**Product**
A gantry-type optical measuring bench for large vehicle glass, with an operator's desk.

**Who needs it and why**
Our group's glass plants check windscreens and lit roof panes by hand. Results differ between operators. Our automation team will build six benches a year, one for each inspection line.

**What it measures**
- Sample: windscreen 1630 mm wide, 572 mm high and 5 mm thick, bowed 65 mm up its height and 45 mm across. Sample load up to 40 kg.
- Instrument: imaging colour meter, up to 10 kg.
- Lens centre reaches every point of the glass, from 0.4 to 2 m away.
- Glass seen from 50° to either side, and leaned back to 65°.
- Antenna pads touched anywhere on the front face, for resistance measurement.
- Lit panes fed with 24 V, 5 A.

**Performance**
- Straight movements, of camera or glass, return to a taught place within 0.1 mm.
- From any viewpoint to any other in under 30 s.
- Nothing drops or drifts when power fails.

**Where it stands**
- Existing dark room, 7.5 × 4 m, 3.6 m high, 18 to 25 °C. Desk and every movement must fit inside.
- At most 1500 kg on the floor. Can be rolled aside for cleaning, then levelled again.
- 220 V single phase, 3 kW.
- Takes a 19-inch 4U computer (IEC 60297).
- Electrics to IEC 60204-1. Stop buttons at both ends. The room's door switch joins the stop circuit.

**Cost and making**
- Aim: €65,000 a bench, without camera and computer.
- Built by our own special-machine shop with two fitters. Nothing that needs its own dies or moulds. The longest milling cut in one set-up is 2.45 m.

The designer's answer:

**1. Share the movements between camera and glass**

The camera must cover 1630 × 572 mm of glass and back off to 2 m. The glass must also be seen from the side and leaned back.

- Moving the glass sideways past a fixed camera fails on room width: a cradle about 2.4 m long travelling 1.63 m needs 4.03 m.
- So the camera takes three straight axes and the glass takes two turning ones.
- Camera travel is 2160 mm toward the glass (X), 1900 mm across (Y) and 720 mm up (Z).
- The lens stands 0.27 to 2.43 m from the crown of the glass.
- The cradle turns 60° each way and leans back 75°. The camera's own stages add 45° of pan and 15° of nod each way.

**2. A flat base under 1500 kg**

- Granite 100 mm thick would weigh 3.9 × 2.5 × 0.1 × 2900 = 2800 kg.
- A welded steel bed 3.9 m long is beyond our 2.45 m milling cut.
- I use one 15 mm aluminium tooling plate, bought flat, at 3.9 × 2.5 × 0.015 × 2700 = 395 kg. Rails and cradle pedestal share its face.
- It lies on a slotted-profile frame that doubles as the electrical cabinet.
- Twelve levelling castors carry the frame, with four feet set from above.
- A separate post and foot stand under the front edge of the pedestal, where the turning load would otherwise bend the plate.

**3. Keep the bridge square with one drive**

The column and head weigh about 50 kg and stand up to 0.95 m off centre.

- On the central module alone, whose rails are 104 mm apart, that gives 50 × 9.81 × 0.95 / 0.104 = 4.5 kN up and down, and the bridge would rock. Two size 25 rails, 2080 mm apart, carry the ends instead.
- A screw at each edge would double screw, servo and drive. A single screw at one edge would work against a 2 m lever. The screw goes in the middle.

**4. Screws that neither whirl nor wander**

- The X screw is 25 mm across and 2440 mm long. With a root of about 22 mm its usual limit, 80% of the whirling speed, is 15.1 × 10⁷ × 22 / 2440² = 560 rpm. At 150 mm/s a 10 mm lead needs 900 rpm; a 20 mm lead needs 450. X and Y get 20 mm. The Y screw, 20 mm across with a root of about 17, may turn at 15.1 × 10⁷ × 17 / 2220² = 520 rpm.
- A screw 5 K warmer than its trough grows 2300 × 11.5 × 10⁻⁶ × 5 = 0.13 mm on X and 0.12 mm on Y. Both get a magnetic scale. Z grows 0.05 mm and does without.

| Axis | Needs, about | Motor gives |
|---|---|---|
| X, 750 W | 105 N (110 kg at 0.5 m/s², plus drag) | 2.4 × 2π × 0.9 × 0.95 / 0.02 = 640 N |
| Z, 400 W | 245 N (25 kg) | 1.27 × 2π × 0.9 / 0.005 = 1400 N |

- X and Y drive through 1:1 bevel gearboxes. Z has its braked motor in line on top.
- Each module is an extruded trough with milled rail seats and a cover. The small cross slide of the probe has one rail, the others have two. X and Y share one section, Z and the long probe slide another.

**5. Turn the glass without play**

Five arc minutes of play in a plain planetary gearbox would move the edge of the glass 815 × 0.00145 = 1.2 mm.

- Duplex worm sets adjust to 0.02 mm of play. On the yaw wheel's 67.5 mm pitch radius that is 0.24 mm at the edge. Ring encoders read the output shafts.
- **Yaw:** an estimated 170 kg m² brought to 10°/s in half a second needs 60 N m. The drive is rated at 150 N m, limited by the bronze wheel. A 90 × 210 mm crossed roller ring carries the yoke on a hollow spindle.
- **Tilt, upright:** the glass pulls forward with 40 × 9.81 × 0.24 = 94 N m and the probe slides with about 110. A solid steel tie bar behind the axis takes back 27 × 9.81 × 0.3 = 79 N m, which leaves about 125 of the rated 200. A light bar would leave the drive close to its limit.
- **Tilt at 75°:** the slides alone ask about 40 × 9.81 × 0.5 × sin 75° = 190 N m, before glass and tie bar take some back.
- The yoke is a closed box of plate, two ribs and lid. The cradle's lowest edge swings at 488 mm radius and the lid lies 572 mm below the axis, so 84 mm stays free.
- The idle trunnion runs in a self-aligning flange bearing, because two uprights 2.2 m apart can't be bored together.

**6. Hold bowed glass when the power is off**

Suction cups would let go and cover part of the view.

- Six folded holders support the edges. Jaws with rubber buffers slide to the depth of the glass and are clamped by knobs.
- Z, tilt and both probe slides have braked motors. The camera stages and the probe lift are self-locking.

**7. Touch the pads, then clear the view**

A two-axis slide above the glass carries a rod with the four-pin probe, lowered by an electric cylinder whose 572 mm stroke is the height of the glass. The 1705 mm travel along the cradle parks it beside the glass.

**8. Making six a year**

- **Frame, modules, covers:** bought extrusions, which need no dies of ours, sawn, drilled in jigs. The X trough is 2440 mm long, so its rail seats fit one milling cut.
- **Carriages, end blocks, housings, uprights:** milled 6061, with pockets and bores square to the outer faces.
- **Flat plates:** laser cut, fine holes drilled afterwards.
- **Doors, panels, trays, holders:** laser cut and folded sheet.
- **Spindle and trunnions:** turned C45.
- **Bought:** rails, ball screws, worm sets, bearings, servos, camera stages, electric cylinder, energy chains, switchgear.

**9. Cables and stopping**

- Each straight module has an energy chain. The cradle's cables rise through the 46 mm spindle bore and the 22 mm trunnion bore.
- Stop buttons, pendant and door switch act through a safety relay on the contactor and the drives' safe torque off. The sample's 24 V supply is cut too.

**Order of assembly**
1. Lower frame, castors, pedestal post.
2. Floors, electrics, panels, doors.
3. Upper frame and deck.
4. Outer rails, X module, bridge, Y module, column, head.
5. Yaw unit, built on the bench, then bolted down.
6. Yoke with tilt drive, cradle, idle upright.
7. Probe slides, wiring, stop test, error map.

**Service**
- Windows in the motor brackets reach the coupling screws.
- Setting rings take up worm wear.
- The switchgear is behind the middle doors and a screwed-on screen.

**Check against the brief**

| Target | Verdict |
|---|---|
| Windscreen size and bow | Met: the holder bars are set for 572 mm, with 695 − 2 × 58 − 2 × 3 = 573 mm between the pads, and are 2150 mm long. For the bow, the jaws' knobs stand 38 to 127 mm out, in slots from 24 to 135 mm |
| 40 kg sample | To be tested; the torque sums above stay within the tilt drive's 200 N m |
| 10 kg instrument | To be tested: the nod stage holds 5 N m, so the centre of mass must lie within 5 / 98 = 0.05 m of its axis |
| Lens over all the glass, 0.4 to 2 m | Met: the nearest distance is 0.27 m at the crown and about 0.37 m at the corners; the farthest is 2.43 m. The lens travels 950 mm to each side, where the glass ends at 815, and from 56 mm below its foot to 92 mm above its top |
| 50° each side, 65° back | Met: 60° and 75° |
| Pads anywhere | Met with the holders slid clear of the pads: with the pins level, a stroke of 500 mm would leave 55 mm at the foot and 17 mm at the top out of reach, so the lift has 500 + 55 + 17 = 572 mm. The front jaws hide about 20 mm of the edge, and an upper holder can stop the probe's head up to 70 mm below the top, so the holders must be slid along their bars until they stand beside the pads |
| 24 V, 5 A | Not shown: the channel takes 6 A, but its supply also feeds three stepper drives, and the long leads lose voltage. The supply's rating and the wire's section have to be worked out |
| 0.1 mm return | To be tested. From 18 to 25 °C the aluminium deck grows 23 × 10⁻⁶ × 7 × 1000 = 0.16 mm a metre, so it needs a temperature sensor and a correction in the controller |
| Any viewpoint in under 30 s | To be tested: the lens comes within 0.55 m of the yaw axis and the parked probe sweeps 1.3 m round it, so the camera must back out about 0.8 m, cross 1.9 m and go in again. At 100 mm/s that would take 8 + 19 + 8 = 35 s. X and Y run at 150 mm/s, or 450 rpm: 5.3 + 15 + 5.3 = 26 s, the full tilt then being the longest part |
| Safe at power loss | To be tested |
| Room | **Missed** until fence and pane lifter are fitted in: the end door needs 0.7 m to swing, which is all that lies between bench and desk. Bench and desk alone fit: 6.6 × 3.1 m swept, 3.2 m high at 33° of tilt; 3.6 m wide with doors open |
| 1500 kg | To be weighed: the bench is estimated at 1150 kg and the cradle may bring it to 1300, which leaves 200 kg for fence and pane lifter |
| Rolling and levelling | To be tested |
| 220 V, 3 kW | Planned at 3 kW, about 14 A; to be measured |
| 4U computer | Met: the panel's opening is 432 × 175 mm for a case of 430 × 174, its holes 465 × 101.6 mm apart |
| IEC 60204-1 | To be tested. Stops stand at both ends and on the desk, and the door switch is in the circuit |
| €65,000 | Not costed: parts, and two fitters' hours for six benches a year, must be added up before release. Bought profiles, one X drive and shared module sections serve it |

**Trade-offs, and what stays open**
- The slender probe rods sag some millimetres when the cradle leans far back, so pads are probed upright.
- The idle cheek lags the driven one by an estimated 0.2°, left to the error map.
- Only the controller keeps the camera out of the cradle's sweep. That isn't enough: an interlock independent of it must be designed.
- The bench has no guard of its own and relies on the closed room. But the desk stands in that room: a clear sheet fence must part it from the bench, with the gate's switch in the stop circuit. Its place, height and fixing have to be worked out. A box on the desk holds a further stop button and the reset button, and the fence must keep the reset out of reach from inside. The desk's cables cross the gangway to the bench, so they must lie under a cable ramp on the floor.
- Even with the cradle turned 60°, the middle of the glass is 1 m inside the deck's long edge, so heavy panes want a lifting aid. A 40 kg vacuum lifter that keeps its grip in a power cut must come with each bench; its reach under the ceiling, its weight on the floor and its price have to be worked out.

**Operator too near, panes too heavy**

The model that follows still lacks the fence with its gate switch, the pane lifter, the camera's interlock and the deck's temperature sensor. All four hold up its release. The speed of X and Y is to be proved on the first bench.

design.py (build123d, millimetres) builds the pieces and their assembly, and ends with product, the parts list, where each made piece names the folder of its shop programs. Part 1 of 7:

FILE: design.py
"""Glass optical measurement gantry: an XYZ stage with a colorimeter, a turning and tilting cradle for the pane, and a desk."""
import math
from collections import defaultdict
from contextlib import contextmanager
from types import SimpleNamespace as Sizes

from build123d import *


X, Y, Z = Vector(1, 0, 0), Vector(0, 1, 0), Vector(0, 0, 1)
ORIGIN = (0, 0, 0)
SIDES = (-1, 1)

# Screws: ISO 261 coarse pitch, ISO 273 clearance, DIN 974 counterbore, ISO 4762 and ISO 7380 heads
PITCH = {3: 0.5, 4: 0.7, 5: 0.8, 6: 1, 8: 1.25, 10: 1.5, 12: 1.75}
TAP_DRILL = {3: 2.5, 4: 3.3, 5: 4.2, 6: 5, 8: 6.8, 10: 8.5, 12: 10.2}
CLEAR = {3: 3.4, 4: 4.5, 5: 5.5, 6: 6.6, 8: 9, 10: 11, 12: 13.5}
COARSE_CLEAR = {6: 7}  # ISO 273 coarse, over the long rows of threads in the deck
COUNTERBORE = {3: 6.5, 4: 8, 5: 10, 6: 11, 8: 15, 10: 18, 12: 20}
CAP_HEAD = {3: 5.5, 4: 7, 5: 8.5, 6: 10, 8: 13, 10: 16, 12: 18}
BUTTON_HEAD = {3: 5.7, 4: 7.6, 5: 9.5, 6: 10.5, 8: 14}
HEX_KEY = {3: 2.5, 4: 3, 5: 4, 6: 5, 8: 6, 10: 8, 12: 10}
SUNK_HEAD = 2.24  # ISO 10642 head, in thread diameters
LEAD_IN = 0.5
PILOT_PLAY = 0.04  # off every spigot
RUBBER_GRIP = 0.6  # oversize of plugs and grommets
PRESS = 0.02  # holes for m6 pins are reamed this much under size
SHIM = 0.5  # picked from 0.1 to 1 at assembly
DOWEL, SMALL_DOWEL = Sizes(name="Dowel", diamond="Diamond pin", d=6, length=20), Sizes(name="Small dowel", diamond="Small diamond pin", d=4, length=12, proud=4)  # ISO 2338
DOWEL_ROOM = 2  # under a pin in a blind hole
DIAMOND = Sizes(land=0.3, waist=0.7, play=0.02)  # land and waist as parts of the diameter; the head is f7
WHEEL_PIN_PLAY = 0.03  # off the head of the diamond pin that clocks a worm wheel

# Base: slot 8 profile on a 40 mm grid
CELL = 40
SLOT = [(4.1, 0), (4.1, 4.5), (9.2, 4.5), (9.2, 7.5), (4.5, 12.2)]  # half width, depth
PROFILE = Sizes(corner=1.5, corner_void=(11, 18), void=17, void_wall=3, thread=22, bolt_sink=12.5)
BASE = Sizes(length=3900, width=2500, under=92, top=560, post=2 * CELL)
DECK_T = 15
DECK_Z = BASE.top + DECK_T
BAY_X, BAY_Y = (BASE.length - BASE.post) / 3, (BASE.width - BASE.post) / 3
POSTS_X, POSTS_Y = [k * BAY_X for k in (-1.5, -0.5, 0.5, 1.5)], [k * BAY_Y for k in (-1.5, -0.5, 0.5, 1.5)]
SILL_Z, LINTEL_Z = BASE.under + CELL, BASE.top - CELL
DOOR_Z = (SILL_Z + LINTEL_Z) / 2
DECK_BEAMS_X = (-BAY_X, 0, BAY_X, 1775)
DECK_SCREWS_Y = 250  # apart, under the yaw foot
DECK_RECESS = Sizes(d=16, depth=5)  # over the heads of the posts' screws
JACK = Sizes(pad=50, height=110, key=6, way=16)  # the four inner feet are set from above, by a long key through deck and post
CASTOR = Sizes(height=80, plate=73, wheel=50, tread=26, trail=22, pad=46, stem=12, stem_length=15)
CASTOR_PLATE = Sizes(t=BASE.under - CASTOR.height, length=120, corner=100)
GUSSET = Sizes(leg=38, width=30, wall=6, hole=24)
FLOOR = Sizes(t=1.5, lap=32, corner=76, notch=84, screws_x=400, screws_y=880, beam_x=-300)
DOOR = Sizes(side=593, end=722, height=384, t=1.5, depth=20, inset=32, gap=2, pin_x=20, pin_z=5.5, screws=(55, 100), pull_x=115, swing=152)
HINGE = Sizes(width=16, height=13, length=112, pin=6, pin_length=7, hole=6.2, hole_depth=4)
PULL = Sizes(width=50, height=108, rim=3, depth=18, lip=14)
CATCH = Sizes(length=90, width=26, height=16, screws=40, screw=3, magnet=(30, 10), magnet_at=(25, 10))
PANEL = Sizes(width=BAY_Y - BASE.post - 2 * SHIM, depth=32, inset=4, screws=240)
COMPUTER = Sizes(front=(483, 177, 3), case=(430, 174, 450), holes=(465, 101.6), at=(16, -90), rest=(300, 40, 15.5))  # IEC 60297, 4U
STOP_AT, ISOLATOR_AT, BOX_GLAND_AT = (-63, 129), (-243, 124), (-200, 104)
DESK_GLAND_AT, MAINS_GLAND_AT, SAFETY_GLAND_AT = (200, -130), (280, -130), (60, -120)
REAR_STOPS_AT = {"Stop panel": (250, 129), "Mains panel": (-250, 129)}  # at both corners under the cradle
PENDANT = Sizes(at=(60, 60), size=(70, 170, 45))
BUTTON_HOLE, GLAND_HOLE = 22.3, 20.3  # IEC 60947-5-1 and M20
ISOLATOR = Sizes(plate=64, body=58, depth=60)

# Profile rails, ISO 12090. pitch is that of the screws: the rails' other holes (every 60 mm, size 12 every 25) are capped flush and not drawn
RAIL_25 = Sizes(width=23, height=22, waist=16.6, pitch=120, screw=6, head=11, sink=9, top=40, gap=5.5, block=(84, 48), steel=58, holes=(35, 35), thread=6, deep=8)
RAIL_15 = Sizes(width=15, height=15, waist=11, pitch=120, screw=4, head=7.5, sink=5.3, top=28, gap=4.3, block=(61.4, 34), steel=39.4, holes=(26, 26), thread=4, deep=5)
RAIL_12 = Sizes(width=12, height=8, waist=10, pitch=100, screw=3, head=6, sink=4.5, top=13, gap=3, block=(34.7, 27), steel=25, holes=(15, 20), thread=3, deep=3.5)
OUTER_RAIL = Sizes(length=2570, x=-641, y=1040)
RAIL_EDGE = Sizes(width=2, height=2)  # a module's rails are pushed against edges that are milled with their seats
RAIL_STOP = Sizes(length=16, width=36, height=26, screws=22)

# Servo flanges, and the bracket and coupling that go with each; both shafts end flush with their hubs, clear of the spider
FRAME_80 = Sizes(side=80, spigot=70, circle=90, screw=6, flange=10, shaft=19, reach=35, bracket=78, room=48, window=16, coupling=(40, 50), hub=17, spider=18, coupling_at=10, stub=27)
FRAME_60 = Sizes(side=60, spigot=50, circle=70, screw=5, flange=8, shaft=14, reach=30, bracket=63, room=36, window=13, coupling=(30, 35), hub=11, spider=10, coupling_at=9, stub=20)
FRAME_TILT = Sizes(**vars(FRAME_60) | dict(bracket=72, room=44, coupling=FRAME_80.coupling, hub=FRAME_80.hub, spider=FRAME_80.spider, stub=26))
FRAME_YAW = Sizes(side=130, spigot=70, circle=145, screw=8, flange=15, shaft=25, reach=50, bracket=96, room=52, window=16, coupling=(45, 55), hub=19, spider=17, coupling_at=10, stub=29)
YAW_BRACKET_GRIP = 58  # under the heads of its screws
SERVO_750, SERVO_400 = Sizes(name="Servo 750 W", frame=FRAME_80, length=140, brake=0), Sizes(name="Servo 400 W", frame=FRAME_60, length=120, brake=0)
BRAKED_400, BRAKED_200 = Sizes(name="Braked servo 400 W", frame=FRAME_60, length=155, brake=35), Sizes(name="Braked servo 200 W", frame=FRAME_60, length=135, brake=35)
SERVO = Sizes(spigot=3, encoder=28, socket=(20, 14, 26), rotor=50)
TILT_SERVO = Sizes(name="Tilt servo", frame=FRAME_60, length=126, brake=35)
TILT_STUD = Sizes(length=160, depth=12)  # through motor flange, gearbox and bracket
FLAT_SERVO = Sizes(side=190, corner=20, length=48, spigot=110, circle=215, shaft=19, reach=35, grip=33, disc=(130, 10), cover=(150, 3), cap=30)
BEVEL = Sizes(cube=90, centre=95, pad=10)  # the axes cross this far from the output flange
YAW_PLANETARY = Sizes(name="Yaw planetary", frame=FRAME_YAW, motor=FLAT_SERVO, length=296, ratio=9)
TILT_PLANETARY = Sizes(name="Tilt planetary", frame=FRAME_TILT, motor=FRAME_60, length=60, ratio=7)
PLANETARY = Sizes(adapter=12, key=9, seams=(70, 190))
# Bearings, ISO 15: bore, outside, width; the angular contact ones as matched pairs
BEARINGS = {"7002": (15, 32, 18), "7201": (12, 32, 20), "708": (8, 22, 14), "6002": (15, 32, 9), "6000": (10, 26, 8), "606": (6, 17, 6)}
LOCK_NUT = Sizes(height=8, thread=10, pitch=1, outside={15: 25, 12: 22, 8: 16})
END_GRIP = 8  # metal under the heads of the end blocks' screws
BRACKET_NOSE = 2  # with its shim; presses the fixed bearing's outer rings

# Linear modules: x along the travel from the idle end of the body, z up from its underside; ports: y, z and thread of the end blocks' screws
WIDE = Sizes(name="Wide", width=170, wall=4, wall_top=86, floor=6, seat=22, seat_y=42.5, void=(62, 81, 4, 18), rail=RAIL_15, rails_y=(-52, 52), rail_screw=20,
             ports=((52, 8, 6), (77.5, 41, 5)), dowel=(77.5, 29), ledge=(71, 48), glides_x=(-90, 90), mount_y=33, mount_screw=6, cover=(68, 45, 96, 108, 2), cover_screw=4, idle=20, drive=30, motor_block=0,
             carriage=220, blocks_x=(-70, 70), belly=(34, 22), core_y=79, wing=(70, 88, 111), deck=94, block_screw=40, wing_x=97, wing_screw=6,
             screw_z=50, frame=FRAME_80, fixed="7002", floating="6002", stub=12, bracket="Large motor bracket")
MEDIUM = Sizes(name="Medium", width=135, wall=3.5, wall_top=58, floor=5, seat=14, seat_y=28.5, void=None, rail=RAIL_15, rails_y=(-38, 38), rail_screw=20,
               ports=((54, 7, 5), (61.5, 35, 4)), dowel=(42, 7), ledge=(56.5, 40), glides_x=(-60, 60), mount_y=24, mount_screw=5, cover=(54, 36, 68, 78, 2), cover_screw=4, idle=16, drive=25, motor_block=0,
               carriage=160, blocks_x=(-48, 48), belly=(20, 14), core_y=62, wing=(55.5, 60, 81), deck=66, block_screw=20, wing_x=65, wing_screw=5,
               screw_z=34, frame=FRAME_60, fixed="7201", floating="6000", stub=10, bracket="Motor bracket")
SLIM = Sizes(name="Slim", width=50, wall=3, wall_top=36, floor=8, seat=8, seat_y=10, void=None, rail=RAIL_12, rails_y=(0,), rail_screw=10,
             ports=((12, 4.5, 3), (19.5, 15.5, 3)), dowel=(19.5, 7), ledge=(15, 19.5), glides_x=(-37, 12), mount_y=18, mount_screw=4, cover=(15, 11, 47, 51, 1.5), cover_screw=3, idle=12, drive=60, motor_block=48,
             carriage=104, blocks_x=(-8, 32), belly=(5, 21), core_y=21, wing=(16, 38, 54), deck=46, block_screw=25, wing_x=20, wing_screw=4,
             screw_z=34, frame=FRAME_60, fixed="708", floating="606", stub=6, bracket="Slim motor bracket")
# Ball nuts: screw, body, length, flange (diameter, flats, thickness), bolt circle, angle of the holes, screw
NUT_25 = Sizes(d=25, body=47, length=57, flange=(74, 49, 12), circle=60, angle=30, screw=6, screw_length=25)
NUT_20 = Sizes(d=20, body=39, length=47, flange=(62, 46, 10), circle=50, angle=30, screw=5, screw_length=20)
NUT_16 = Sizes(d=16, body=28, length=50, flange=(48, 40, 10), circle=38, angle=45, screw=5, screw_length=20)
NUT_10 = Sizes(d=10, body=19, length=28, flange=(36, 23, 5), circle=28, angle=30, screw=3, screw_length=12)
X_AXIS = Sizes(name="X", size=WIDE, length=2440, at=1000, range=(-860, 1300), nut=NUT_25, lead=20, mounts=range(60, 2400, 455), servo=SERVO_750, side=1, socket=Y, carriage="X carriage")
Y_AXIS = Sizes(name="Y", size=WIDE, length=2220, at=1605, range=(-1440, 460), nut=NUT_20, lead=20, mounts=range(160, 2100, 380), servo=SERVO_400, side=-1, socket=Y, carriage="Y carriage")
Z_AXIS = Sizes(name="Z", size=MEDIUM, length=1020, at=262, range=(-100, 620), nut=NUT_16, lead=5, mounts=range(60, 1000, 300), servo=BRAKED_400, side=-1, socket=-Y, carriage="Medium carriage")
U_AXIS = Sizes(name="U", size=MEDIUM, length=1960, at=1850, range=(-1700, 5), nut=NUT_16, lead=10, mounts=range(150, 1950, 580), servo=BRAKED_200, side=-1, socket=Z, carriage="Medium carriage")
V_AXIS = Sizes(name="V", size=SLIM, length=960, at=215, range=(-130, 470), nut=NUT_10, lead=10, mounts=(660, 720, 920), servo=BRAKED_200, side=1, socket=Y, carriage="Slim carriage")
X_START, Y_START = -1850, -1115
X_WING = 70  # the X carriage's screws lie closer together, under the bridge plate
SENSOR = Sizes(length=28, height=12, t=7)
LUG = Sizes(length=30, height=12, t=8, screws=18, overrun=2)  # a limit trips this far beyond the range
GLIDE = Sizes(d=19, t=3, gap=0.5, ridge=24)  # carries the long cover over the carriage
BUFFER = Sizes(d=16, height=20, stud=4, above=18)
RING_BUFFER = Sizes(d=22, bore=14, height=20, overrun=8)  # round the V screw
SLIM_STOP = Sizes(t=12, height=27, play=0.1, bore=13, screw_z=28)
SCALE = Sizes(width=10, t=1.5, head=(36, 14, 13.5), screws=24, at=80)

# Bridge, column and head
BRIDGE_X, COLUMN_Y = X_START + X_AXIS.at, Y_START + Y_AXIS.at
BRIDGE = Sizes(length=2200, t=15, lip=30)
BRIDGE_FOOT = Sizes(width=70, height=WIDE.wing[2] - RAIL_25.top - SHIM, blocks=86, screws=(86, 50), grip=24)
TRAY = Sizes(t=1.5, bridge=(1100, 108, 22), cradle=(970, 90, 46), bridge_screws=(-500, 0, 500), cradle_screws=(-300, 300), cradle_x=-32, cradle_y=-70, hole_x=146, hole_y=135, hole=60)
COLUMN_FOOT = Sizes(back=-115, front=85, width=220, t=12, tab=((40, 190), (85, 150)))
COLUMN = Sizes(face=8, t=15, width=180, height=1066, corner=20, module_z=22, screws=(-50, 0, 50))
RIB = Sizes(t=12, y=80, foot=104, top=36, height=910, knee=400, slot=(40, 370), slot_at=(48, 270), screws=(60, 320, 580, 850), foot_screws=(30, 85))
HEAD_PLATE = Sizes(t=12, below=131)
SHELF = Sizes(length=416, width=110, t=35, wall=18, skin=12, root=110, screws=(80, 18), pan_x=354)
PAN = Sizes(side=110, base=44, table=100, height=55, screws=90, grip=10, range=45)
NOD = Sizes(side=100, width=60, height=55, radius=105, screws=(30, 80), top_screws=(50, 25), grip=8, range=15)
STEPPER = Sizes(side=42, length=48, knob=22)  # NEMA 17
SHOE = Sizes(length=130, width=80, t=18, groove=(60, 12), screws=80)
METER = Sizes(back=-100, front=140, width=110, height=97, axis=55, lens=54, hood=62, tip=245, rings=(180, 202), seam=0.8, seam_x=(-70, 115))
HOOP = Sizes(x=78, y=-135, plate_t=8, screws=(60, 60), screws_x=62)  # where the Z chain comes down on the head
CHAIN_GUIDE = Sizes(width=80, depth=40, wall=3, height=400)  # keeps the standing run of the Z chain upright

# Energy chains. The end links are pieces; the links that roll between them are drawn as a band of strands round the cables
CHAIN_END = Sizes(length=44, wall=3, screws=(-12, -32))
X_CHAIN = Sizes(name="X", width=54, height=28, radius=75, length=1400, strands=3, on_side=True, bodies=("base", "bridge"), fixed=-640, moving=28)  # lies on its side behind the X module
Y_CHAIN = Sizes(name="Y", width=54, height=28, radius=60, length=1280, strands=3, on_side=False, bodies=("bridge", "column"), fixed=245, moving=150)
Z_CHAIN = Sizes(name="Z", width=70, height=36, radius=63, length=660, strands=10, on_side=False, bodies=("column", "head"), fixed=438, moving=60)
U_CHAIN = Sizes(name="U", width=44, height=28, radius=55, length=1100, strands=3, on_side=False, bodies=("cradle", "top saddle"), fixed=10, moving=-22)
V_CHAIN = Sizes(name="V", width=20, height=15, radius=45, length=490, strands=2, on_side=False, bodies=("top saddle", "rod carriage"), fixed=-480, moving=-60)
X_CHAIN_Y = TRAY.hole_y + 2 * X_CHAIN.radius
CHAIN_HANGER = Sizes(t=15, height=WIDE.wing[2] - X_CHAIN.width - 1)
CHAIN_BRACKET = Sizes(t=15, inner=71, screws_y=80)
CHAIN_POST_T = 12
CHAIN_SHELF = Sizes(xs=(-800, -55), y=50, width=36, depth=15, screws=(-100, -65))

# Worm gears: bought duplex pairs with throated wheels. The worm's thread thickens along its length (drawn even, simplified); its setting ring shifts it until the play is 0.02
# Each wheel is clamped to its shaft's shoulder, both faces degreased, by M6 screws of class 10.9 at 11 N m
YAW_GEAR = Sizes(name="Yaw", module=1.5, teeth=90, worm=25, face=20, bore=60, circle=75, screws=6, planetary=YAW_PLANETARY, mount=FRAME_80, bracket="Yaw bracket")
TILT_GEAR = Sizes(name="Tilt", module=2, teeth=100, worm=24, face=20, bore=50, circle=65, screws=10, planetary=TILT_PLANETARY, mount=FRAME_TILT, bracket="Tilt motor bracket")
WORM = Sizes(half=110, thread=50, shank=18.5, stub=12, tunnel=29, backlash=0.02, pressure=20, idle_seat=15, float=3, ring=3, blend=0.8)
ANGLE_RING = Sizes(t=10, gap=0.3, yaw=80, tilt=170, yaw_z=102, tilt_z=15, tilt_angle=240, outlet=9, outlet_z=24)  # encoders on the two output shafts
WORM_CAP = Sizes(side=50, t=4, screws=38)

# Yaw unit: heights above the deck
YAW_X, YAW_RANGE = 1700, 60
YAW_FOOT = Sizes(xs=(-162, 152), width=294, t=20, corner=25, shoulder=58, height=70, bolts_x=(-141, 131), bolts_y=180, ribs_y=90, rib=14, rib_height=40, pocket=150, web=20)
YAW_FOOT_BOLTS = [(x, y, 0) for x in YAW_FOOT.bolts_x for y in (-YAW_FOOT.bolts_y / 2, YAW_FOOT.bolts_y / 2)]
YAW_FOOT_DOWELS = [(x, 0, 0) for x in YAW_FOOT.bolts_x]
YAW_PROP_X = YAW_X + YAW_FOOT.xs[0]  # a post carries the deck under the foot's front edge; its levelling foot is set from under the end rail
YAW_PROP_SCREWS = [(YAW_PROP_X + CELL / 2, y, 0) for y in (-CELL / 2, CELL / 2)]
YAW_BOX = Sizes(back=-120, side=220, top=219, worm_z=150, room=150, floor=130, under=116, screws=180, seat=3, dowels=190)
YAW_STOP = Sizes(r=139, d=24, core=18, height=38, post=45, overrun=5)
YAW_RING = Sizes(bore=90, outside=210, play=0.15, width=25, rollers=147.5, roller=10, count=12, inner=112, outer=187, screw=8, head=14, sink=8.6)
YAW_SEAL = (60, 80, 8)  # DIN 3760
SPINDLE = Sizes(flange=136, top=257, tail=100, bore=46, pilot=70, pilot_height=4)
TABLE = Sizes(d=250, t=20, screws=(80, 190), dowels=190, dog_r=115, dog_length=50, dog_depth=14, dogs=(0, 90 + YAW_RANGE + 2, 270 - YAW_RANGE - 2))

# Yoke: heights above its underside
YOKE_Z = DECK_Z + SPINDLE.top + TABLE.t
YOKE = Sizes(length=2350, width=220, t=15, rib=(20, 60), rib_x=84, rib_screws=range(-1050, 1100, 175), tie_z=15, lid=6, notch=(50, 18), inner=1100, axis=653)
UPRIGHT = Sizes(t=40, above=110, corner=45, slot=(44, 430), slot_x=68, sill=30, window=(54, 40), screws=(-96, -36, 36, 96), dowels=124, seat=12, bore=114, idle_bore=40)
TILT_RANGE = 75
TILT_RING = Sizes(bore=80, outside=165, play=0.15, width=22, rollers=124, roller=8.8, count=10, inner=97, outer=148, screw=5, head=9.5, sink=5.4)
TILT_BOX = Sizes(d=260, t=88, room=208, floor=12, reach=150, worm_z=55, mount=188, cover_t=12, cover_circle=234, boss=48, plugs=30)
TRUNNION = Sizes(flange=110, pilot=60, pilot_height=5, idle=30, idle_length=84, idle_flange=8, idle_bore=22)
FLANGE_UNIT = Sizes(side=108, holes=83, t=14, boss=80, height=32, ball=62, set_screw=36)  # UCF206
TILT_STOP = Sizes(at=(-90, 69), d=16, length=60, proud=24, press=0.03)  # the cheek meets it just beyond either end of the range
TILT_SENSORS_AT = ((-79, -100), (40, 93))  # the cheek's front edge uncovers one just beyond each end of the range, before it meets the pin

# Cradle: measured from the middle of the tilt axis
CRADLE = Sizes(half=1075, front=-60, second=32, low=-485, high=430, rear=300, rear_z=140, bars_z=(-415, 280), clamp_y=740)
CHEEK = Sizes(t=15, sink=6, half=160, screws_z=135, window=(24, 220), window_x=262)
WEB = Sizes(t=2.5, top=230, step=60, waist=880, knee=-110, low=-210, screws=((740, 145), (1055, 190), (1055, -170)))
TIE_BAR = Sizes(side=40, screws=16)  # solid steel: it turns the idle cheek with the driven one, and weighs against the pane
PANE = Sizes(widths=(1610, 1630, 1560), height=572, t=5, bow=65, sweep=45, x=-277, corner=100)  # a windscreen: widths at foot, middle and top; bow up it, sweep across it; x of its crown
HOLDER = Sizes(width=62, reach=135, t=3, seat=58, depth=72, cheek=(105, 20), relief=4, screws=28, slot=(8.3, 24), pad=(44, 3, 22), squeeze=0.3, y=(-670, 0, 670))
JAW = Sizes(length=24, width=20, height=24, tongue=(8, 2.5), knob_x=16, buffer_z=16, open=20)  # each slides along its holder to the depth of the glass
JAW_BUFFER = Sizes(r=6, neck=4, hole=6.5, stem=8)
SAMPLE = Sizes(socket=(36, 70, 28), screws=54, clip=(16, 40, 16), bite=15, lead_y=872, z=-400)
BACK_STOP = Sizes(depth=60, width=40, height=100, body=52, foot=15, rod=12, rod_at=(42, -10), rod_length=1560, screws=76, pad_z=10, pad=50)
ARM = Sizes(front=-228, back=52, width=70, t=15)
U_X, U_START = -160, 1060
SADDLE_T = 12
RISER = Sizes(length=100, width=150, height=90, wall=20, screws=(70, 130))
ANCHOR = Sizes(length=120, ys=(-35, 75), depth=62, t=3, tongue=(80, 50), x=115, eye=30, eye_z=36, screws=(-45, -20))
V_PLATE = Sizes(back=-160, waist=-110, near_waist=-76, front=140, width=150, t=12)
ROD_CLAMP = Sizes(back=-60, front=40, near=-76, half=27, pinch=22, t=24, slit=2, rod_at=(-44, -45), lift_at=(20, -45), ear=(-16, 62))
ROD_GUIDE = Sizes(length=32, width=36, height=46, play=0.04, screws=(20, 13))
ROD = Sizes(d=12, length=1100, top=780)
LIFT = Sizes(d=25, length=672, below=43, rod=10, end=(18, 36), piston=(18, 25), gland=20, range=(-550, 22))  # the electric cylinder that lowers the probe
PROBE = Sizes(holder=((-15, 55), (-30, 51), 24), ear=(118, -18), rod_at=(40, 26), dial=180, t=5, dial_screws=((24, -5), (24, 40)), lobe=18, screws=((-94, 60), (-94, -120), (-40, -120)))
PROBE_ARM = [(-108, -135), (-25, -135), (-25, -60), (-62, -40), (-62, 60), (-34, 60), (-18, 76), (-68, 126), (-108, 86)]
PROBE_BODY = Sizes(stem=((-108, -80), (-135, 80), 22), block=((-108, -25), (-135, -30), 28), neck=((-72, -30), (-152, -135), 20), head=((-76, -24), (-180, -152), 28),
                   nose=[(-76, -160), (-60, -180), (-84, -202), (-110, -202), (-110, -192)], pins=(-106, -100, -94, -88), tip=-214)
GAP_SENSOR = Sizes(at=(-72, -50), side=58, t=18, screws=44)
PROBE_SOCKET = Sizes(at=(-76, 122), width=22, length=(12, 68), screws=(36, 58), tail=46)  # lies at 45 degrees
TICK = Sizes(step=10, inset=2, length=10, width=0.3, depth=0.3)  # on the dial

# Desk
DESK = Sizes(x=-2980, y=-745, height=770, top=(690, 1100, 18), corner=40, legs=(498, 960), tube=(50, 25, 1.5), rail=(40, 25, 1.5), stretcher_z=76, screws=300, foot=4)
MONITOR = Sizes(at=(165, 120), width=480, height=300, low=115, t=22, foot=(-75, 105))
KEYBOARD = Sizes(at=(-93, 102), size=(190, 500, 16))
MOUSE = Sizes(at=(-160, -270), size=(105, 60, 30))
STOP_BOX = Sizes(at=(-93, 455), size=(150, 80, 55), stop=(-32, 0), reset=(42, 0), screws=170)  # stop and reset buttons within the operator's reach

# Electrics
BACKPLATE = Sizes(y=-900, length=1300, height=LINTEL_Z - SILL_Z - FLOOR.t - SHIM, t=4, depth=36)
DIN_RAIL = Sizes(length=700, at=(-230, -95), screws=(-330, 0, 330))  # EN 60715, 35 x 7.5
DUCT = Sizes(length=1160, side=30, y=-12, screws=(-500, 0, 500), slot=10)
BOARD = Sizes(length=90, width=60, t=1.6, holes=(80, 50), at=(230, -95), standoff=10)
EARTH_AT = (-610, -60)
EARTH_BAR = Sizes(at=(-600, 100), size=(10, 170, 8), screws=156, pitch=6)
EARTH_STUD = Sizes(length=10, flange=(5.5, 1.4), from_edge=60, y=40)  # ISO 13918
EARTH_RING = Sizes(x=(760, 1820), y=1140, z=505)  # the earth wires run round under the upper rails
DECK_EARTH = (-747, -EARTH_RING.y, -DECK_T)
SCREEN = Sizes(size=(1180, 330), t=3, posts=(1140, 280), post=12, height=260)
GROMMET = Sizes(length=15, wall=2, rim=3)
WIRING_PLANE = 228  # in front of the backplate
PROBE_COIL = Sizes(d=46, turns=13, pitch=8)
# Units on the backplate: width, height, depth and places
SCREWED_UNITS = {"Servo drive 750 W": ((55, 150, 175), [(-80, 95), (290, 95)]), "Servo drive 400 W": ((40, 150, 150), [(-150, 95), (-210, 95), (360, 95)]),
                 "Servo drive 200 W": ((40, 150, 130), [(420, 95), (480, 95)]), "Stepper drive": ((28, 110, 76), [(-270, 95), (-320, 95), (-370, 95)]),
                 "Motion controller": ((170, 120, 60), [(100, 95)]), "Mains filter": ((60, 110, 50), [(-520, 95)]), "Resistance meter": ((190, 90, 160), [(440, -95)])}
CLIPPED_UNITS = {"Breaker": ((36, 85, 70), [-310]), "Contactor": ((45, 80, 88), [-255]), "Safety relay": ((23, 100, 115), [-205]),
                 "Power supply": ((63, 125, 115), [-140, -60]), "Control breaker": ((18, 85, 70), [-15]), "Drive fuses": ((66, 72, 62), [29]),
                 "Terminal row": ((240, 50, 45), [185]), "Load fuses": ((21, 90, 98), [317, 339])}
YAW_LEADS_X = 166
DECK_HOLES = {"gantry": ((-520, X_CHAIN_Y), 90), "x motor": ((687, 154), 30), "yaw sensors": ((YAW_X + YAW_LEADS_X, 0), 20), "cradle": ((YAW_X, 0), 60), "yaw motor": ((YAW_X + 10, -300), 30), "spare": ((1798, -910), 60)}


# ---------------------------------------------------------------- features

def at(point, way=Z, across=None):
    """A place whose z axis points along way."""
    return Plane(origin=point, z_dir=way, x_dir=across).location


def grid(dx, dy, z=0, centre=(0, 0)):
    return [(centre[0] + i * dx / 2, centre[1] + j * dy / 2, z) for i in SIDES for j in SIDES]


def raised(points, z):
    return [(x, y, z) for x, y, *_ in points]


def two_across(dy, z=0):
    return [(0, y, z) for y in span(dy)]


def polar(r, angle, z=0):
    return (r * math.cos(math.radians(angle)), r * math.sin(math.radians(angle)), z)


def ring_of(d, count, z=0, start=0):
    return [polar(d / 2, start + k * 360 / count, z) for k in range(count)]


def both_halves(half):
    """A symmetric outline from its right half."""
    return list(dict.fromkeys([*half, *[(-u, v) for u, v in reversed(half)]]))


def span(size, centre=0):
    return (centre - size / 2, centre + size / 2)


def block(xs, ys, zs, mode=Mode.ADD):
    with Locations((min(xs), min(ys), min(zs))):
        Box(*(abs(b - a) for a, b in (xs, ys, zs)), align=Align.MIN, mode=mode)


def slab(xs, ys, zs, corner, mode=Mode.ADD):
    """A block with round upright corners."""
    with BuildSketch(Plane.XY.offset(min(zs))) as outline:
        with Locations((sum(xs) / 2, sum(ys) / 2)):
            RectangleRounded(xs[1] - xs[0], ys[1] - ys[0], corner)
    extrude(outline.sketch, abs(zs[1] - zs[0]), mode=mode)


def prism(plane, points, length, voids=(), mode=Mode.ADD):
    with BuildSketch(plane) as section:
        Polygon(*points, align=None)
    extrude(section.sketch, length, dir=plane.z_dir, mode=mode)
    for void in voids:
        prism(plane, void, length, mode=Mode.SUBTRACT)


def turned(profile, mode=Mode.ADD):
    """Revolves (radius, z) points about z."""
    with BuildSketch(Plane.XZ) as section:
        Polygon(*profile, align=None)
    revolve(section.sketch, Axis.Z, mode=mode)


def stepped(start, steps, bore=0):
    """The profile of a shaft from (diameter, z where it ends) steps, with a lead-in on every outer corner."""
    points, radii = [], [0, *(d / 2 for d, _ in steps), 0]
    for k, (d, end) in enumerate(steps):
        r = d / 2
        points += [(r - LEAD_IN, start), (r, start + LEAD_IN)] if r - radii[k] > LEAD_IN else [(r, start)]
        points += [(r, end - LEAD_IN), (r - LEAD_IN, end)] if r - radii[k + 2] > LEAD_IN else [(r, end)]
        start = end
    return [(bore / 2, points[0][1]), *dict.fromkeys(points), (bore / 2, start)]


def ring_profile(d, bore, z0, z1):
    """The profile of a disc whose bore has a lead-in at both ends."""
    r = bore / 2
    return [(r + LEAD_IN, z0), (d / 2, z0), (d / 2, z1), (r + LEAD_IN, z1), (r, z1 - LEAD_IN), (r, z0 + LEAD_IN)]


def bosses(points, way, d, length, mode=Mode.ADD):
    with Locations(*[at(p, way) for p in points]):
        Cylinder(d / 2, length, align=(Align.CENTER, Align.CENTER, Align.MIN), mode=mode)


def holes(points, way, d, depth):
    """Holes in a face that looks along way."""
    bosses(points, -way, d, depth, Mode.SUBTRACT)


def funnels(points, way, mouth, d):
    with Locations(*[at(p, -way) for p in points]):
        Cone(mouth / 2, d / 2, (mouth - d) / 2, align=(Align.CENTER, Align.CENTER, Align.MIN), mode=Mode.SUBTRACT)


def tapped(points, way, m, depth):
    """Blind threads, drilled three pitches deeper."""
    holes(points, way, TAP_DRILL[m], depth + 3 * PITCH[m])
    holes(points, way, m, depth)


def counterbored(points, way, m, depth, sink):
    holes(points, way, CLEAR[m], depth)
    holes(points, way, COUNTERBORE[m], sink)


def countersunk(points, way, m, depth):
    holes(points, way, CLEAR[m], depth)
    funnels(points, way, SUNK_HEAD * m, CLEAR[m])


def seat(point, way, d, depth):
    """An H7 bore with its lead-in."""
    holes([point], way, d, depth)
    funnels([point], way, d + 2 * LEAD_IN, d)


def channel(plane, width, depth, t, length):
    """Sheet bent to a U at an inside radius of one thickness, centred on the plane."""
    with BuildSketch(plane) as section:
        with Locations((0, depth)):
            RectangleRounded(width, 2 * depth, 2 * t)
            RectangleRounded(width - 2 * t, 2 * (depth - t), t, mode=Mode.SUBTRACT)
            Rectangle(width, depth, align=(Align.CENTER, Align.MIN), mode=Mode.SUBTRACT)
    extrude(section.sketch, length / 2, both=True)


def rectangle(xs, ys):
    return [(xs[0], ys[0]), (xs[1], ys[0]), (xs[1], ys[1]), (xs[0], ys[1])]


# ---------------------------------------------------------------- standard parts

def hexagon(across_flats, z0, z1, mode=Mode.ADD):
    prism(Plane.XY.offset(z0), [p[:2] for p in ring_of(across_flats / math.cos(math.pi / 6), 6)], z1 - z0, mode=mode)


def shank(m, length):
    return [(0, -length), (m / 2, -length)]  # without the chamfer at its tip


def make_cap_screw(m, length):
    r = CAP_HEAD[m] / 2
    with BuildPart() as screw:
        turned([*shank(m, length), (m / 2, 0), (r, 0), (r, 0.9 * m), (r - 0.1 * m, m), (0, m)])
        hexagon(HEX_KEY[m], 0.45 * m, m, Mode.SUBTRACT)
    return screw.part


def make_button_screw(m, length):
    r, h = BUTTON_HEAD[m] / 2, 0.55 * m
    with BuildPart() as screw:
        with BuildSketch(Plane.XZ):
            with BuildLine():
                Polyline((0.45 * r, h), (0, h), *shank(m, length), (m / 2, 0), (r, 0), (r, 0.15 * h))
                RadiusArc((r, 0.15 * h), (0.45 * r, h), -1.3 * r)
            make_face()
        revolve(axis=Axis.Z)
        hexagon(0.6 * m, 0.4 * h, h, Mode.SUBTRACT)
    return screw.part


def make_sunk_screw(m, length):
    r = SUNK_HEAD * m / 2
    with BuildPart() as screw:
        turned([*shank(m, length), (m / 2, m / 2 - r), (r, 0), (0, 0)])
        hexagon(0.6 * m, -0.44 * m, 0, Mode.SUBTRACT)
    return screw.part


def make_wood_screw():
    with BuildPart() as screw:
        turned([(0, -16), (2, -12), (2, -2), (4, 0), (0, 0)])
        hexagon(2.5, -1.5, 0, Mode.SUBTRACT)
    return screw.part


def make_set_screw():
    with BuildPart() as screw:
        turned([*shank(6, 6), (3, 0), (0, 0)])
        hexagon(3, -2.4, 0, Mode.SUBTRACT)
    return screw.part


def hexagon_nut(m, across_flats, height, insert=0):
    with BuildPart() as nut:
        hexagon(across_flats, 0, height)
        if insert:
            bosses([(0, 0, height)], Z, across_flats - 0.4, insert)
        holes([ORIGIN], -Z, m, height + insert)
    return nut.part


def make_nut_m4():
    return hexagon_nut(4, 7, 3.2, insert=1.8)


def make_nut_m5():
    return hexagon_nut(5, 8, 4.7)


def make_nut_m10():
    return hexagon_nut(10, 16, 5)


def pin(d, length):
    with BuildPart() as dowel:
        turned(stepped(0, [(d, length)]))
    return dowel.part


def make_dowel():
    return pin(DOWEL.d, DOWEL.length)


def make_small_dowel():
    return pin(SMALL_DOWEL.d, SMALL_DOWEL.length)


def diamond_pin(dowel, play=DIAMOND.play):
    """The head is relieved along x, toward its round partner, and keeps two lands."""
    r, land = dowel.d / 2, dowel.d * DIAMOND.land / 2
    with BuildPart() as diamond:
        bosses([ORIGIN], Z, dowel.d, dowel.length / 2)
        with BuildSketch(Plane.XY.offset(dowel.length / 2)):
            Circle(r - play / 2)
            Polygon((r * DIAMOND.waist, 0), (land, r), (-land, r), (-r * DIAMOND.waist, 0), (-land, -r), (land, -r), align=None, mode=Mode.INTERSECT)
        extrude(amount=dowel.length / 2)
        turned(stepped(0, [(dowel.d, dowel.length)]), Mode.INTERSECT)  # a lead-in at both ends
    return diamond.part


def make_diamond_pin():
    return diamond_pin(DOWEL)


def make_small_diamond_pin():
    return diamond_pin(SMALL_DOWEL)


def make_wheel_diamond_pin():
    return diamond_pin(DOWEL, WHEEL_PIN_PLAY)


def make_switch_dog():
    return pin(DOWEL.d, TABLE.dog_length)


def make_tilt_stop_pin():
    return pin(TILT_STOP.d, TILT_STOP.length)


def shim(bore, outside):
    with BuildPart() as ring:
        turned(rectangle((bore / 2 + 0.1, outside / 2 - 0.1), (0, SHIM)))
    return ring.part


def make_shim_32():
    return shim(22, 32)


def make_shim_22():
    return shim(16, 22)


def make_shim_18():
    return shim(6, 18)


def grommet(hole, length=GROMMET.length):
    g = GROMMET
    with BuildPart() as part:
        turned(stepped(-length, [(hole + RUBBER_GRIP, 0), (hole + 2 * g.rim, g.rim)], hole - 2 * g.wall))
    return part.part


def make_grommet_9():
    return grommet(9)


def make_grommet_20():
    return grommet(20)


def make_grommet_30():
    return grommet(30)


def make_grommet_46():
    return grommet(46)


def make_grommet_60():
    return grommet(60)


def make_grommet_90():
    return grommet(90)


def chain_screws(mouth, along):
    """The screws of an end link whose chain leaves from mouth."""
    return [tuple(Vector(mouth) + along * x) for x in CHAIN_END.screws]


def chain_section(chain):
    return (chain.height, chain.width) if chain.on_side else (chain.width, chain.height)


def chain_end(chain):
    """It is screwed down on z = 0, and the chain leaves along x."""
    (across, tall), e = chain_section(chain), CHAIN_END
    with BuildPart() as link:
        block((-e.length, 0), span(across), (0, tall))
        chamfer(link.edges().filter_by(Axis.Y).group_by(Axis.Z)[-1].sort_by(Axis.X)[0], chain.height / 2)
        block((-e.length, 0), span(across - 2 * e.wall), (e.wall, tall), Mode.SUBTRACT)
        countersunk(chain_screws((0, 0, e.wall), X), Z, 4, e.wall)
    return link.part


def make_x_chain_end():
    return chain_end(X_CHAIN)


def make_y_chain_end():
    return chain_end(Y_CHAIN)


def make_z_chain_end():
    return chain_end(Z_CHAIN)


def make_u_chain_end():
    return chain_end(U_CHAIN)


def make_v_chain_end():
    return chain_end(V_CHAIN)


def make_hammer_nut():
    """The profile's face is z = 0 and its slot runs along x."""
    with BuildPart() as nut:
        turned([(3, -2.3), (3.8, -2.3), (3.8, -4.5), (8.75, -4.5), (8.75, -7), (6.25, -9.5), (3, -9.5)])
        block(span(7.8), span(20), (-10, 0), Mode.INTERSECT)
    return nut.part


def bearing_ring(number, outer):
    bore, outside, width = BEARINGS[number]
    r = bore / 2 + 0.16 * (outside - bore)
    track = [(r, 0), (r, 0.3 * width), (r + 1, 0.5 * width), (r, 0.7 * width), (r, width)]
    with BuildPart() as ring:
        if outer:
            turned([*[(u + 0.03, z) for u, z in track], (outside / 2, width), (outside / 2, 0)])
        else:
            turned([*track, (bore / 2, width), (bore / 2, 0)])
    return ring.part


def make_bearing_7002_outer_ring():
    return bearing_ring("7002", outer=True)


def make_bearing_7002_inner_ring():
    return bearing_ring("7002", outer=False)


def make_bearing_7201_outer_ring():
    return bearing_ring("7201", outer=True)


def make_bearing_7201_inner_ring():
    return bearing_ring("7201", outer=False)


def make_bearing_708_outer_ring():
    return bearing_ring("708", outer=True)


def make_bearing_708_inner_ring():
    return bearing_ring("708", outer=False)


def make_bearing_6002_outer_ring():
    return bearing_ring("6002", outer=True)


def make_bearing_6002_inner_ring():
    return bearing_ring("6002", outer=False)


def make_bearing_6000_outer_ring():
    return bearing_ring("6000", outer=True)


def make_bearing_6000_inner_ring():
    return bearing_ring("6000", outer=False)


def make_bearing_606_outer_ring():
    return bearing_ring("606", outer=True)


def make_bearing_606_inner_ring():
    return bearing_ring("606", outer=False)


def roller_ring(ring, outer):
    r, h, mid = ring.rollers / 2, ring.roller * 0.7, ring.width / 2
    with BuildPart() as part:
        if outer:
            turned([(r + 0.25, 0), (ring.outside / 2, 0), (ring.outside / 2, ring.width), (r + 0.25, ring.width), (r + 0.25, mid + h - 0.2), (r + h + 0.05, mid), (r + 0.25, mid - h + 0.2)])
            holes(ring_of(ring.outer, ring.count, ring.width), Z, CLEAR[ring.screw], ring.width)
            holes(ring_of(ring.outer, ring.count, ring.width), Z, ring.head, ring.sink)
        else:
            turned([(ring.bore / 2, 0), (r - 0.25, 0), (r - 0.25, mid - h - 0.25), (r + h, mid), (r - 0.25, mid + h + 0.25), (r - 0.25, ring.width), (ring.bore / 2, ring.width)])
            holes(ring_of(ring.inner, ring.count, ring.width), Z, ring.screw, ring.width)
    return part.part


def make_yaw_bearing_outer_ring():
    return roller_ring(YAW_RING, outer=True)


def make_yaw_bearing_inner_ring():
    return roller_ring(YAW_RING, outer=False)


def make_tilt_bearing_outer_ring():
    return roller_ring(TILT_RING, outer=True)


def make_tilt_bearing_inner_ring():
    return roller_ring(TILT_RING, outer=False)


def lock_nut(bore):
    d = LOCK_NUT.outside[bore]
    with BuildPart() as nut:
        turned(stepped(0, [(bore + 4, 2), (d, LOCK_NUT.height)], bore))
        block(span(d - 3), span(d), (0, LOCK_NUT.height), Mode.INTERSECT)
    return nut.part


def make_lock_nut_m15():
    return lock_nut(15)


def make_lock_nut_m12():
    return lock_nut(12)


def make_lock_nut_m8():
    return lock_nut(8)


def hub_screws(frame, y, start=0):
    """In line with the clamp screws of a coupling's two hubs."""
    d, length = frame.coupling
    return [(0.36 * d, y, start + z) for z in span(length - frame.hub, length / 2)]


def coupling(frame, bore):
    d, length = frame.coupling
    with BuildPart() as part:
        turned(stepped(0, [(d, frame.hub), (d - 3, length - frame.hub), (d, length)]))
        holes([ORIGIN], -Z, bore, frame.hub)
        holes([(0, 0, frame.hub)], -Z, frame.spider, length - 2 * frame.hub)
        holes([(0, 0, length)], Z, frame.shaft, frame.hub)
        holes(hub_screws(frame, d / 2), Y, 0.15 * d, 0.4 * d)
    return part.part


def make_coupling_12_to_19():
    return coupling(FRAME_80, 12)


def make_coupling_12_to_25():
    return coupling(FRAME_YAW, 12)


def make_coupling_10_to_14():
    return coupling(FRAME_60, 10)


def make_coupling_12_to_14():
    return coupling(FRAME_TILT, 12)


def make_coupling_6_to_14():
    return coupling(FRAME_60, 6)


def flange_points(frame, z=0):
    return ring_of(frame.circle, 4, z, 45)


def servo_case(servo):
    """Flange face on z = 0, the body above it: stator, brake if it has one, encoder cap and the socket of the hybrid cable."""
    f, cap = servo.frame, servo.length - SERVO.encoder
    width, height, length = SERVO.socket
    with BuildPart() as case:
        slab(span(f.side), span(f.side), (0, cap), 4)
        slab(span(f.side - 4), span(f.side - 4), (cap, servo.length), 8)
        for x, y, _ in flange_points(f):  # room for the screws and their key
            slab(span(24, x + math.copysign(6, x)), span(24, y + math.copysign(6, y)), (f.flange, servo.length), 5, Mode.SUBTRACT)
        if servo.brake:
            block(span(f.side), span(f.side), span(1, cap - servo.brake), Mode.SUBTRACT)
            bosses([(0, 0, cap - servo.brake - 1)], Z, f.side - 4, 2)
        bosses([ORIGIN], -Z, f.spigot - PILOT_PLAY, SERVO.spigot)
        holes(flange_points(f), -Z, CLEAR[f.screw], f.flange)
        block(span(width), (f.side / 2 - 2, f.side / 2 + height), (cap - length, cap))
        holes([(0, 0, -SERVO.spigot)], -Z, f.shaft + 0.1, cap)
        holes([(0, 0, f.flange + 1.95)], -Z, f.side / 2 + 1, SERVO.rotor + 0.1)
    return case.part


def servo_rotor(servo):
    f = servo.frame
    with BuildPart() as rotor:
        turned(stepped(-f.reach, [(f.shaft, f.flange + 2), (f.side / 2, f.flange + 2 + SERVO.rotor), (f.shaft, servo.length - SERVO.encoder - 5)]))
    return rotor.part


def make_servo_750_w_stator():
    return servo_case(SERVO_750)


def make_servo_750_w_rotor():
    return servo_rotor(SERVO_750)


def make_servo_400_w_stator():
    return servo_case(SERVO_400)


def make_servo_400_w_rotor():
    return servo_rotor(SERVO_400)


def make_braked_servo_400_w_stator():
    return servo_case(BRAKED_400)


def make_braked_servo_400_w_rotor():
    return servo_rotor(BRAKED_400)


def make_braked_servo_200_w_stator():
    return servo_case(BRAKED_200)


def make_braked_servo_200_w_rotor():
    return servo_rotor(BRAKED_200)


def make_tilt_servo_stator():
    return servo_case(TILT_SERVO)


def make_tilt_servo_rotor():
    return servo_rotor(TILT_SERVO)


def make_tilt_stud():
    return round_bar(FRAME_TILT.screw, TILT_STUD.length)

def make_flat_servo_stator():
    """Flange face on z = 0; the socket of the hybrid cable is on +y."""
    m, (width, height, length) = FLAT_SERVO, SERVO.socket
    with BuildPart() as case:
        slab(span(m.side), span(m.side), (0, m.length), m.corner)
        chamfer(case.edges().group_by(Axis.Z)[-1], 2)
        bosses([ORIGIN], -Z, m.spigot - PILOT_PLAY, SERVO.spigot)
        block(span(width), (m.side / 2, m.side / 2 + height), span(length, m.length / 2))
        counterbored(flange_points(m, m.length), Z, 8, m.length, m.length - m.grip)
        holes([(0, 0, m.length)], Z, *m.cover)
        holes([(0, 0, m.length)], Z, m.cap, m.length - m.grip)
        holes([(0, 0, m.length)], Z, m.shaft + 0.1, m.length + SERVO.spigot)
        holes([(0, 0, m.disc[1] - 0.05)], -Z, m.disc[0] + 1, m.disc[1] + 0.1)
    return case.part


def make_flat_servo_rotor():
    m = FLAT_SERVO
    with BuildPart() as rotor:
        turned(stepped(-m.reach, [(m.shaft, m.disc[1]), (m.disc[0], 2 * m.disc[1]), (m.shaft, m.grip - 2)]))
    return rotor.part


def make_shaft_plug():
    return round_bar(FLAT_SERVO.cap + RUBBER_GRIP, FLAT_SERVO.length - FLAT_SERVO.grip - FLAT_SERVO.cover[1])


def planetary_rooms(box):
    """A gearbox's spigot, the recess for its motor and the rooms of its shafts."""
    f, motor = box.frame, box.motor
    bosses([ORIGIN], -Z, f.spigot - PILOT_PLAY, SERVO.spigot)
    holes([(0, f.side / 2, box.length - PLANETARY.adapter - PLANETARY.key)], Y, PLANETARY.key, f.side / 2)  # for the clamp hub's key
    holes([(0, 0, box.length)], Z, motor.spigot, SERVO.spigot + 0.5)
    holes([(0, 0, box.length)], Z, f.shaft + 10.1, box.length - 5)
    holes([(0, 0, 1.95)], -Z, f.room + 0.1, 6.1)
    holes([(0, 0, 15.95)], -Z, f.room + 0.1, 6.1)
    holes([(0, 0, 5)], Z, f.shaft + 0.1, 5 + SERVO.spigot)


def planetary_carrier(box):
    with BuildPart() as carrier:
        turned(stepped(-box.frame.reach, [(box.frame.shaft, 2), (box.frame.room, 8)]))
    return carrier.part


def planetary_sun(box):
    f = box.frame
    with BuildPart() as sun:
        turned(stepped(8.5, [(f.shaft + 10, 16), (f.room, 22), (f.shaft + 10, box.length - 5)]))
        holes([(0, 0, box.length)], Z, box.motor.shaft, box.motor.reach + 1)
    return sun.part


def make_yaw_planetary_case():
    """Output flange, bearing housing, two ring gears and the square adapter of the flat motor."""
    box, f, motor = YAW_PLANETARY, FRAME_YAW, FLAT_SERVO
    r = f.side / 2 - 1
    with BuildPart() as case:
        slab(span(f.side), span(f.side), (0, f.flange), 4)
        bosses([ORIGIN], Z, 2 * r, box.length)
        slab(span(motor.side), span(motor.side), (box.length - PLANETARY.adapter, box.length), motor.corner)
        for z in PLANETARY.seams:
            turned([(r + 1, z - 2), (r + 1, z + 2), (r - 1, z)], Mode.SUBTRACT)
        holes(flange_points(f), -Z, CLEAR[f.screw], f.flange)
        holes(flange_points(f, box.length), Z, COUNTERBORE[f.screw], PLANETARY.adapter)  # a driver's way to the output flange
        holes(flange_points(motor, box.length), Z, 8, PLANETARY.adapter)
        planetary_rooms(box)
    return case.part


def make_yaw_planetary_carrier():
    return planetary_carrier(YAW_PLANETARY)


def make_yaw_planetary_sun():
    return planetary_sun(YAW_PLANETARY)


def make_tilt_planetary_case():
    """As square as its motor, whose studs pass through it."""
    box, f = TILT_PLANETARY, FRAME_TILT
    with BuildPart() as case:
        slab(span(f.side), span(f.side), (0, box.length), 4)
        holes(flange_points(f), -Z, CLEAR[f.screw], box.length)
        planetary_rooms(box)
    return case.part


def make_tilt_planetary_carrier():
    return planetary_carrier(TILT_PLANETARY)


def make_tilt_planetary_sun():
    return planetary_sun(TILT_PLANETARY)


def bevel_motor_points(frame):
    return [(x, BEVEL.cube / 2 + BEVEL.pad, BEVEL.centre + z) for x, z, _ in flange_points(frame)]


def bevel_case(frame):
    """Output flange on z = 0; the motor comes from +y."""
    out, half, centre = FRAME_80, BEVEL.cube / 2, (0, 0, BEVEL.centre)
    with BuildPart() as case:
        slab(span(out.side), span(out.side), (0, out.flange), 4)
        bosses([ORIGIN], Z, out.side - 2, BEVEL.centre)
        slab(span(BEVEL.cube), span(BEVEL.cube), span(BEVEL.cube, BEVEL.centre), 3)
        bosses([ORIGIN], -Z, out.spigot - PILOT_PLAY, SERVO.spigot)
        holes(flange_points(out), -Z, CLEAR[out.screw], out.flange)
        holes(flange_points(out, out.flange), -Z, COUNTERBORE[out.screw], BEVEL.centre + half)
        block(span(frame.side), (half, half + BEVEL.pad), span(frame.side, BEVEL.centre))
        holes(bevel_motor_points(frame), Y, frame.screw, 14)
        holes([(0, half + BEVEL.pad, BEVEL.centre)], Y, frame.spigot, SERVO.spigot + 0.5)
        block(span(50), span(50.1), span(50.1, BEVEL.centre), Mode.SUBTRACT)
        holes([centre], -Y, 30.1, half + BEVEL.pad)
        holes([centre], Z, out.shaft + 0.1, BEVEL.centre + SERVO.spigot)
        holes([(0, 29.95, BEVEL.centre)], -Y, 40.1, 6.1)
        holes([(0, 0, 9.95)], -Z, 40.1, 10.1)
    return case.part


def bevel_output():
    r = FRAME_80.shaft / 2
    with BuildPart() as gear:
        turned([(0, -FRAME_80.reach), (r, -FRAME_80.reach), (r, 10), (20, 10), (20, 20), (r, 20), (r, BEVEL.centre - 25), (23.5, BEVEL.centre - 25), (23.5, BEVEL.centre - 24), (7.5, BEVEL.centre - 8), (0, BEVEL.centre - 8)])
    return gear.part


def bevel_input(frame):
    """From the crossing of the axes toward the motor."""
    with BuildPart() as gear:
        turned([(0, 8), (7.5, 8), (23.5, 24), (23.5, 25), (15, 25), (15, 30), (20, 30), (20, 36), (15, 36), (15, 41), (0, 41)])
        holes([(0, 0, BEVEL.cube / 2 + BEVEL.pad)], Z, frame.shaft, frame.reach + 1)
    return gear.part


def make_x_gearbox_case():
    return bevel_case(FRAME_80)


def make_x_gearbox_output():
    return bevel_output()


def make_x_gearbox_input():
    return bevel_input(FRAME_80)


def make_y_gearbox_case():
    return bevel_case(FRAME_60)


def make_y_gearbox_output():
    return bevel_output()


def make_y_gearbox_input():
    return bevel_input(FRAME_60)


def rail_section(rail, play=0):
    w, n, h = rail.width / 2 + play, rail.waist / 2 + play, rail.height
    return both_halves([(w, 0), (w, 0.45 * h), (n, 0.58 * h), (n, 0.68 * h), (w, 0.8 * h), (w, h + play)])


def rail_holes(rail, length):
    count = int((length - 40) // rail.pitch)
    return [(k - count / 2) * rail.pitch for k in range(count + 1)]


def profile_rail(rail, length, clear=CLEAR):
    points = [(x, 0, rail.height) for x in rail_holes(rail, length)]
    with BuildPart() as part:
        prism(Plane.YZ.offset(-length / 2), rail_section(rail), length)
        holes(points, Z, clear[rail.screw], rail.height)
        holes(points, Z, rail.head, rail.sink)
    return part.part


def guide_block(rail):
    length, width = rail.block
    with BuildPart() as part:
        block(span(rail.steel), span(width), (rail.gap, rail.top))
        block(span(length), span(width - 1), (rail.gap, rail.top - 1))  # end caps and wipers
        prism(Plane.YZ.offset(-length / 2), rail_section(rail, 0.04), length, mode=Mode.SUBTRACT)
        holes(grid(*rail.holes, rail.top), Z, rail.thread, rail.deep)
    return part.part


def make_outer_rail():
    return profile_rail(RAIL_25, OUTER_RAIL.length, COARSE_CLEAR)


def make_outer_guide_block():
    return guide_block(RAIL_25)


def make_x_rail():
    return profile_rail(RAIL_15, X_AXIS.length - 10)


def make_x_guide_block():
    return guide_block(RAIL_15)


def make_y_rail():
    return profile_rail(RAIL_15, Y_AXIS.length - 10)


def make_y_guide_block():
    return guide_block(RAIL_15)


def make_z_rail():
    return profile_rail(RAIL_15, Z_AXIS.length - 10)


def make_z_guide_block():
    return guide_block(RAIL_15)


def make_u_rail():
    return profile_rail(RAIL_15, U_AXIS.length - 10)


def make_u_guide_block():
    return guide_block(RAIL_15)


def make_v_rail():
    return profile_rail(RAIL_12, V_AXIS.length - 10)


def make_v_guide_block():
    return guide_block(RAIL_12)


def bearing_face(axis):
    """Where the lock nut meets the fixed bearing."""
    return axis.length + axis.size.drive - BRACKET_NOSE


def ball_screw(axis):
    s, face = axis.size, bearing_face(axis)
    (journal, _, pair), (tail, _, width) = BEARINGS[s.fixed], BEARINGS[s.floating]
    with BuildPart() as screw:
        turned(stepped(-width, [(tail, 0), (tail + 3, 3), (axis.nut.d, axis.length - 3), (min(journal + 4, axis.nut.d - 0.5), face - pair),
                                (journal, face + LOCK_NUT.thread), (s.stub, face + BRACKET_NOSE + s.frame.stub)]))
    return screw.part


def nut_points(nut, z=0):
    return [polar(nut.circle / 2, a, z) for a in (nut.angle, 180 - nut.angle, 180 + nut.angle, -nut.angle)]


def ball_nut(nut):
    d, flats, t = nut.flange
    with BuildPart() as part:
        turned(stepped(-t, [(d, 0), (nut.body - PILOT_PLAY, nut.length - t)], nut.d + 0.1))
        block(span(d), span(flats), (-t, nut.length), Mode.INTERSECT)
        holes(nut_points(nut), Z, CLEAR[nut.screw], t)
    return part.part


def make_x_ball_screw():
    return ball_screw(X_AXIS)


def make_x_ball_nut():
    return ball_nut(X_AXIS.nut)


def make_y_ball_screw():
    return ball_screw(Y_AXIS)


def make_y_ball_nut():
    return ball_nut(Y_AXIS.nut)


def make_z_ball_screw():
    return ball_screw(Z_AXIS)


def make_z_ball_nut():
    return ball_nut(Z_AXIS.nut)


def make_u_ball_screw():
    return ball_screw(U_AXIS)


def make_u_ball_nut():
    return ball_nut(U_AXIS.nut)


def make_v_ball_screw():
    return ball_screw(V_AXIS)


def make_v_ball_nut():
    return ball_nut(V_AXIS.nut)
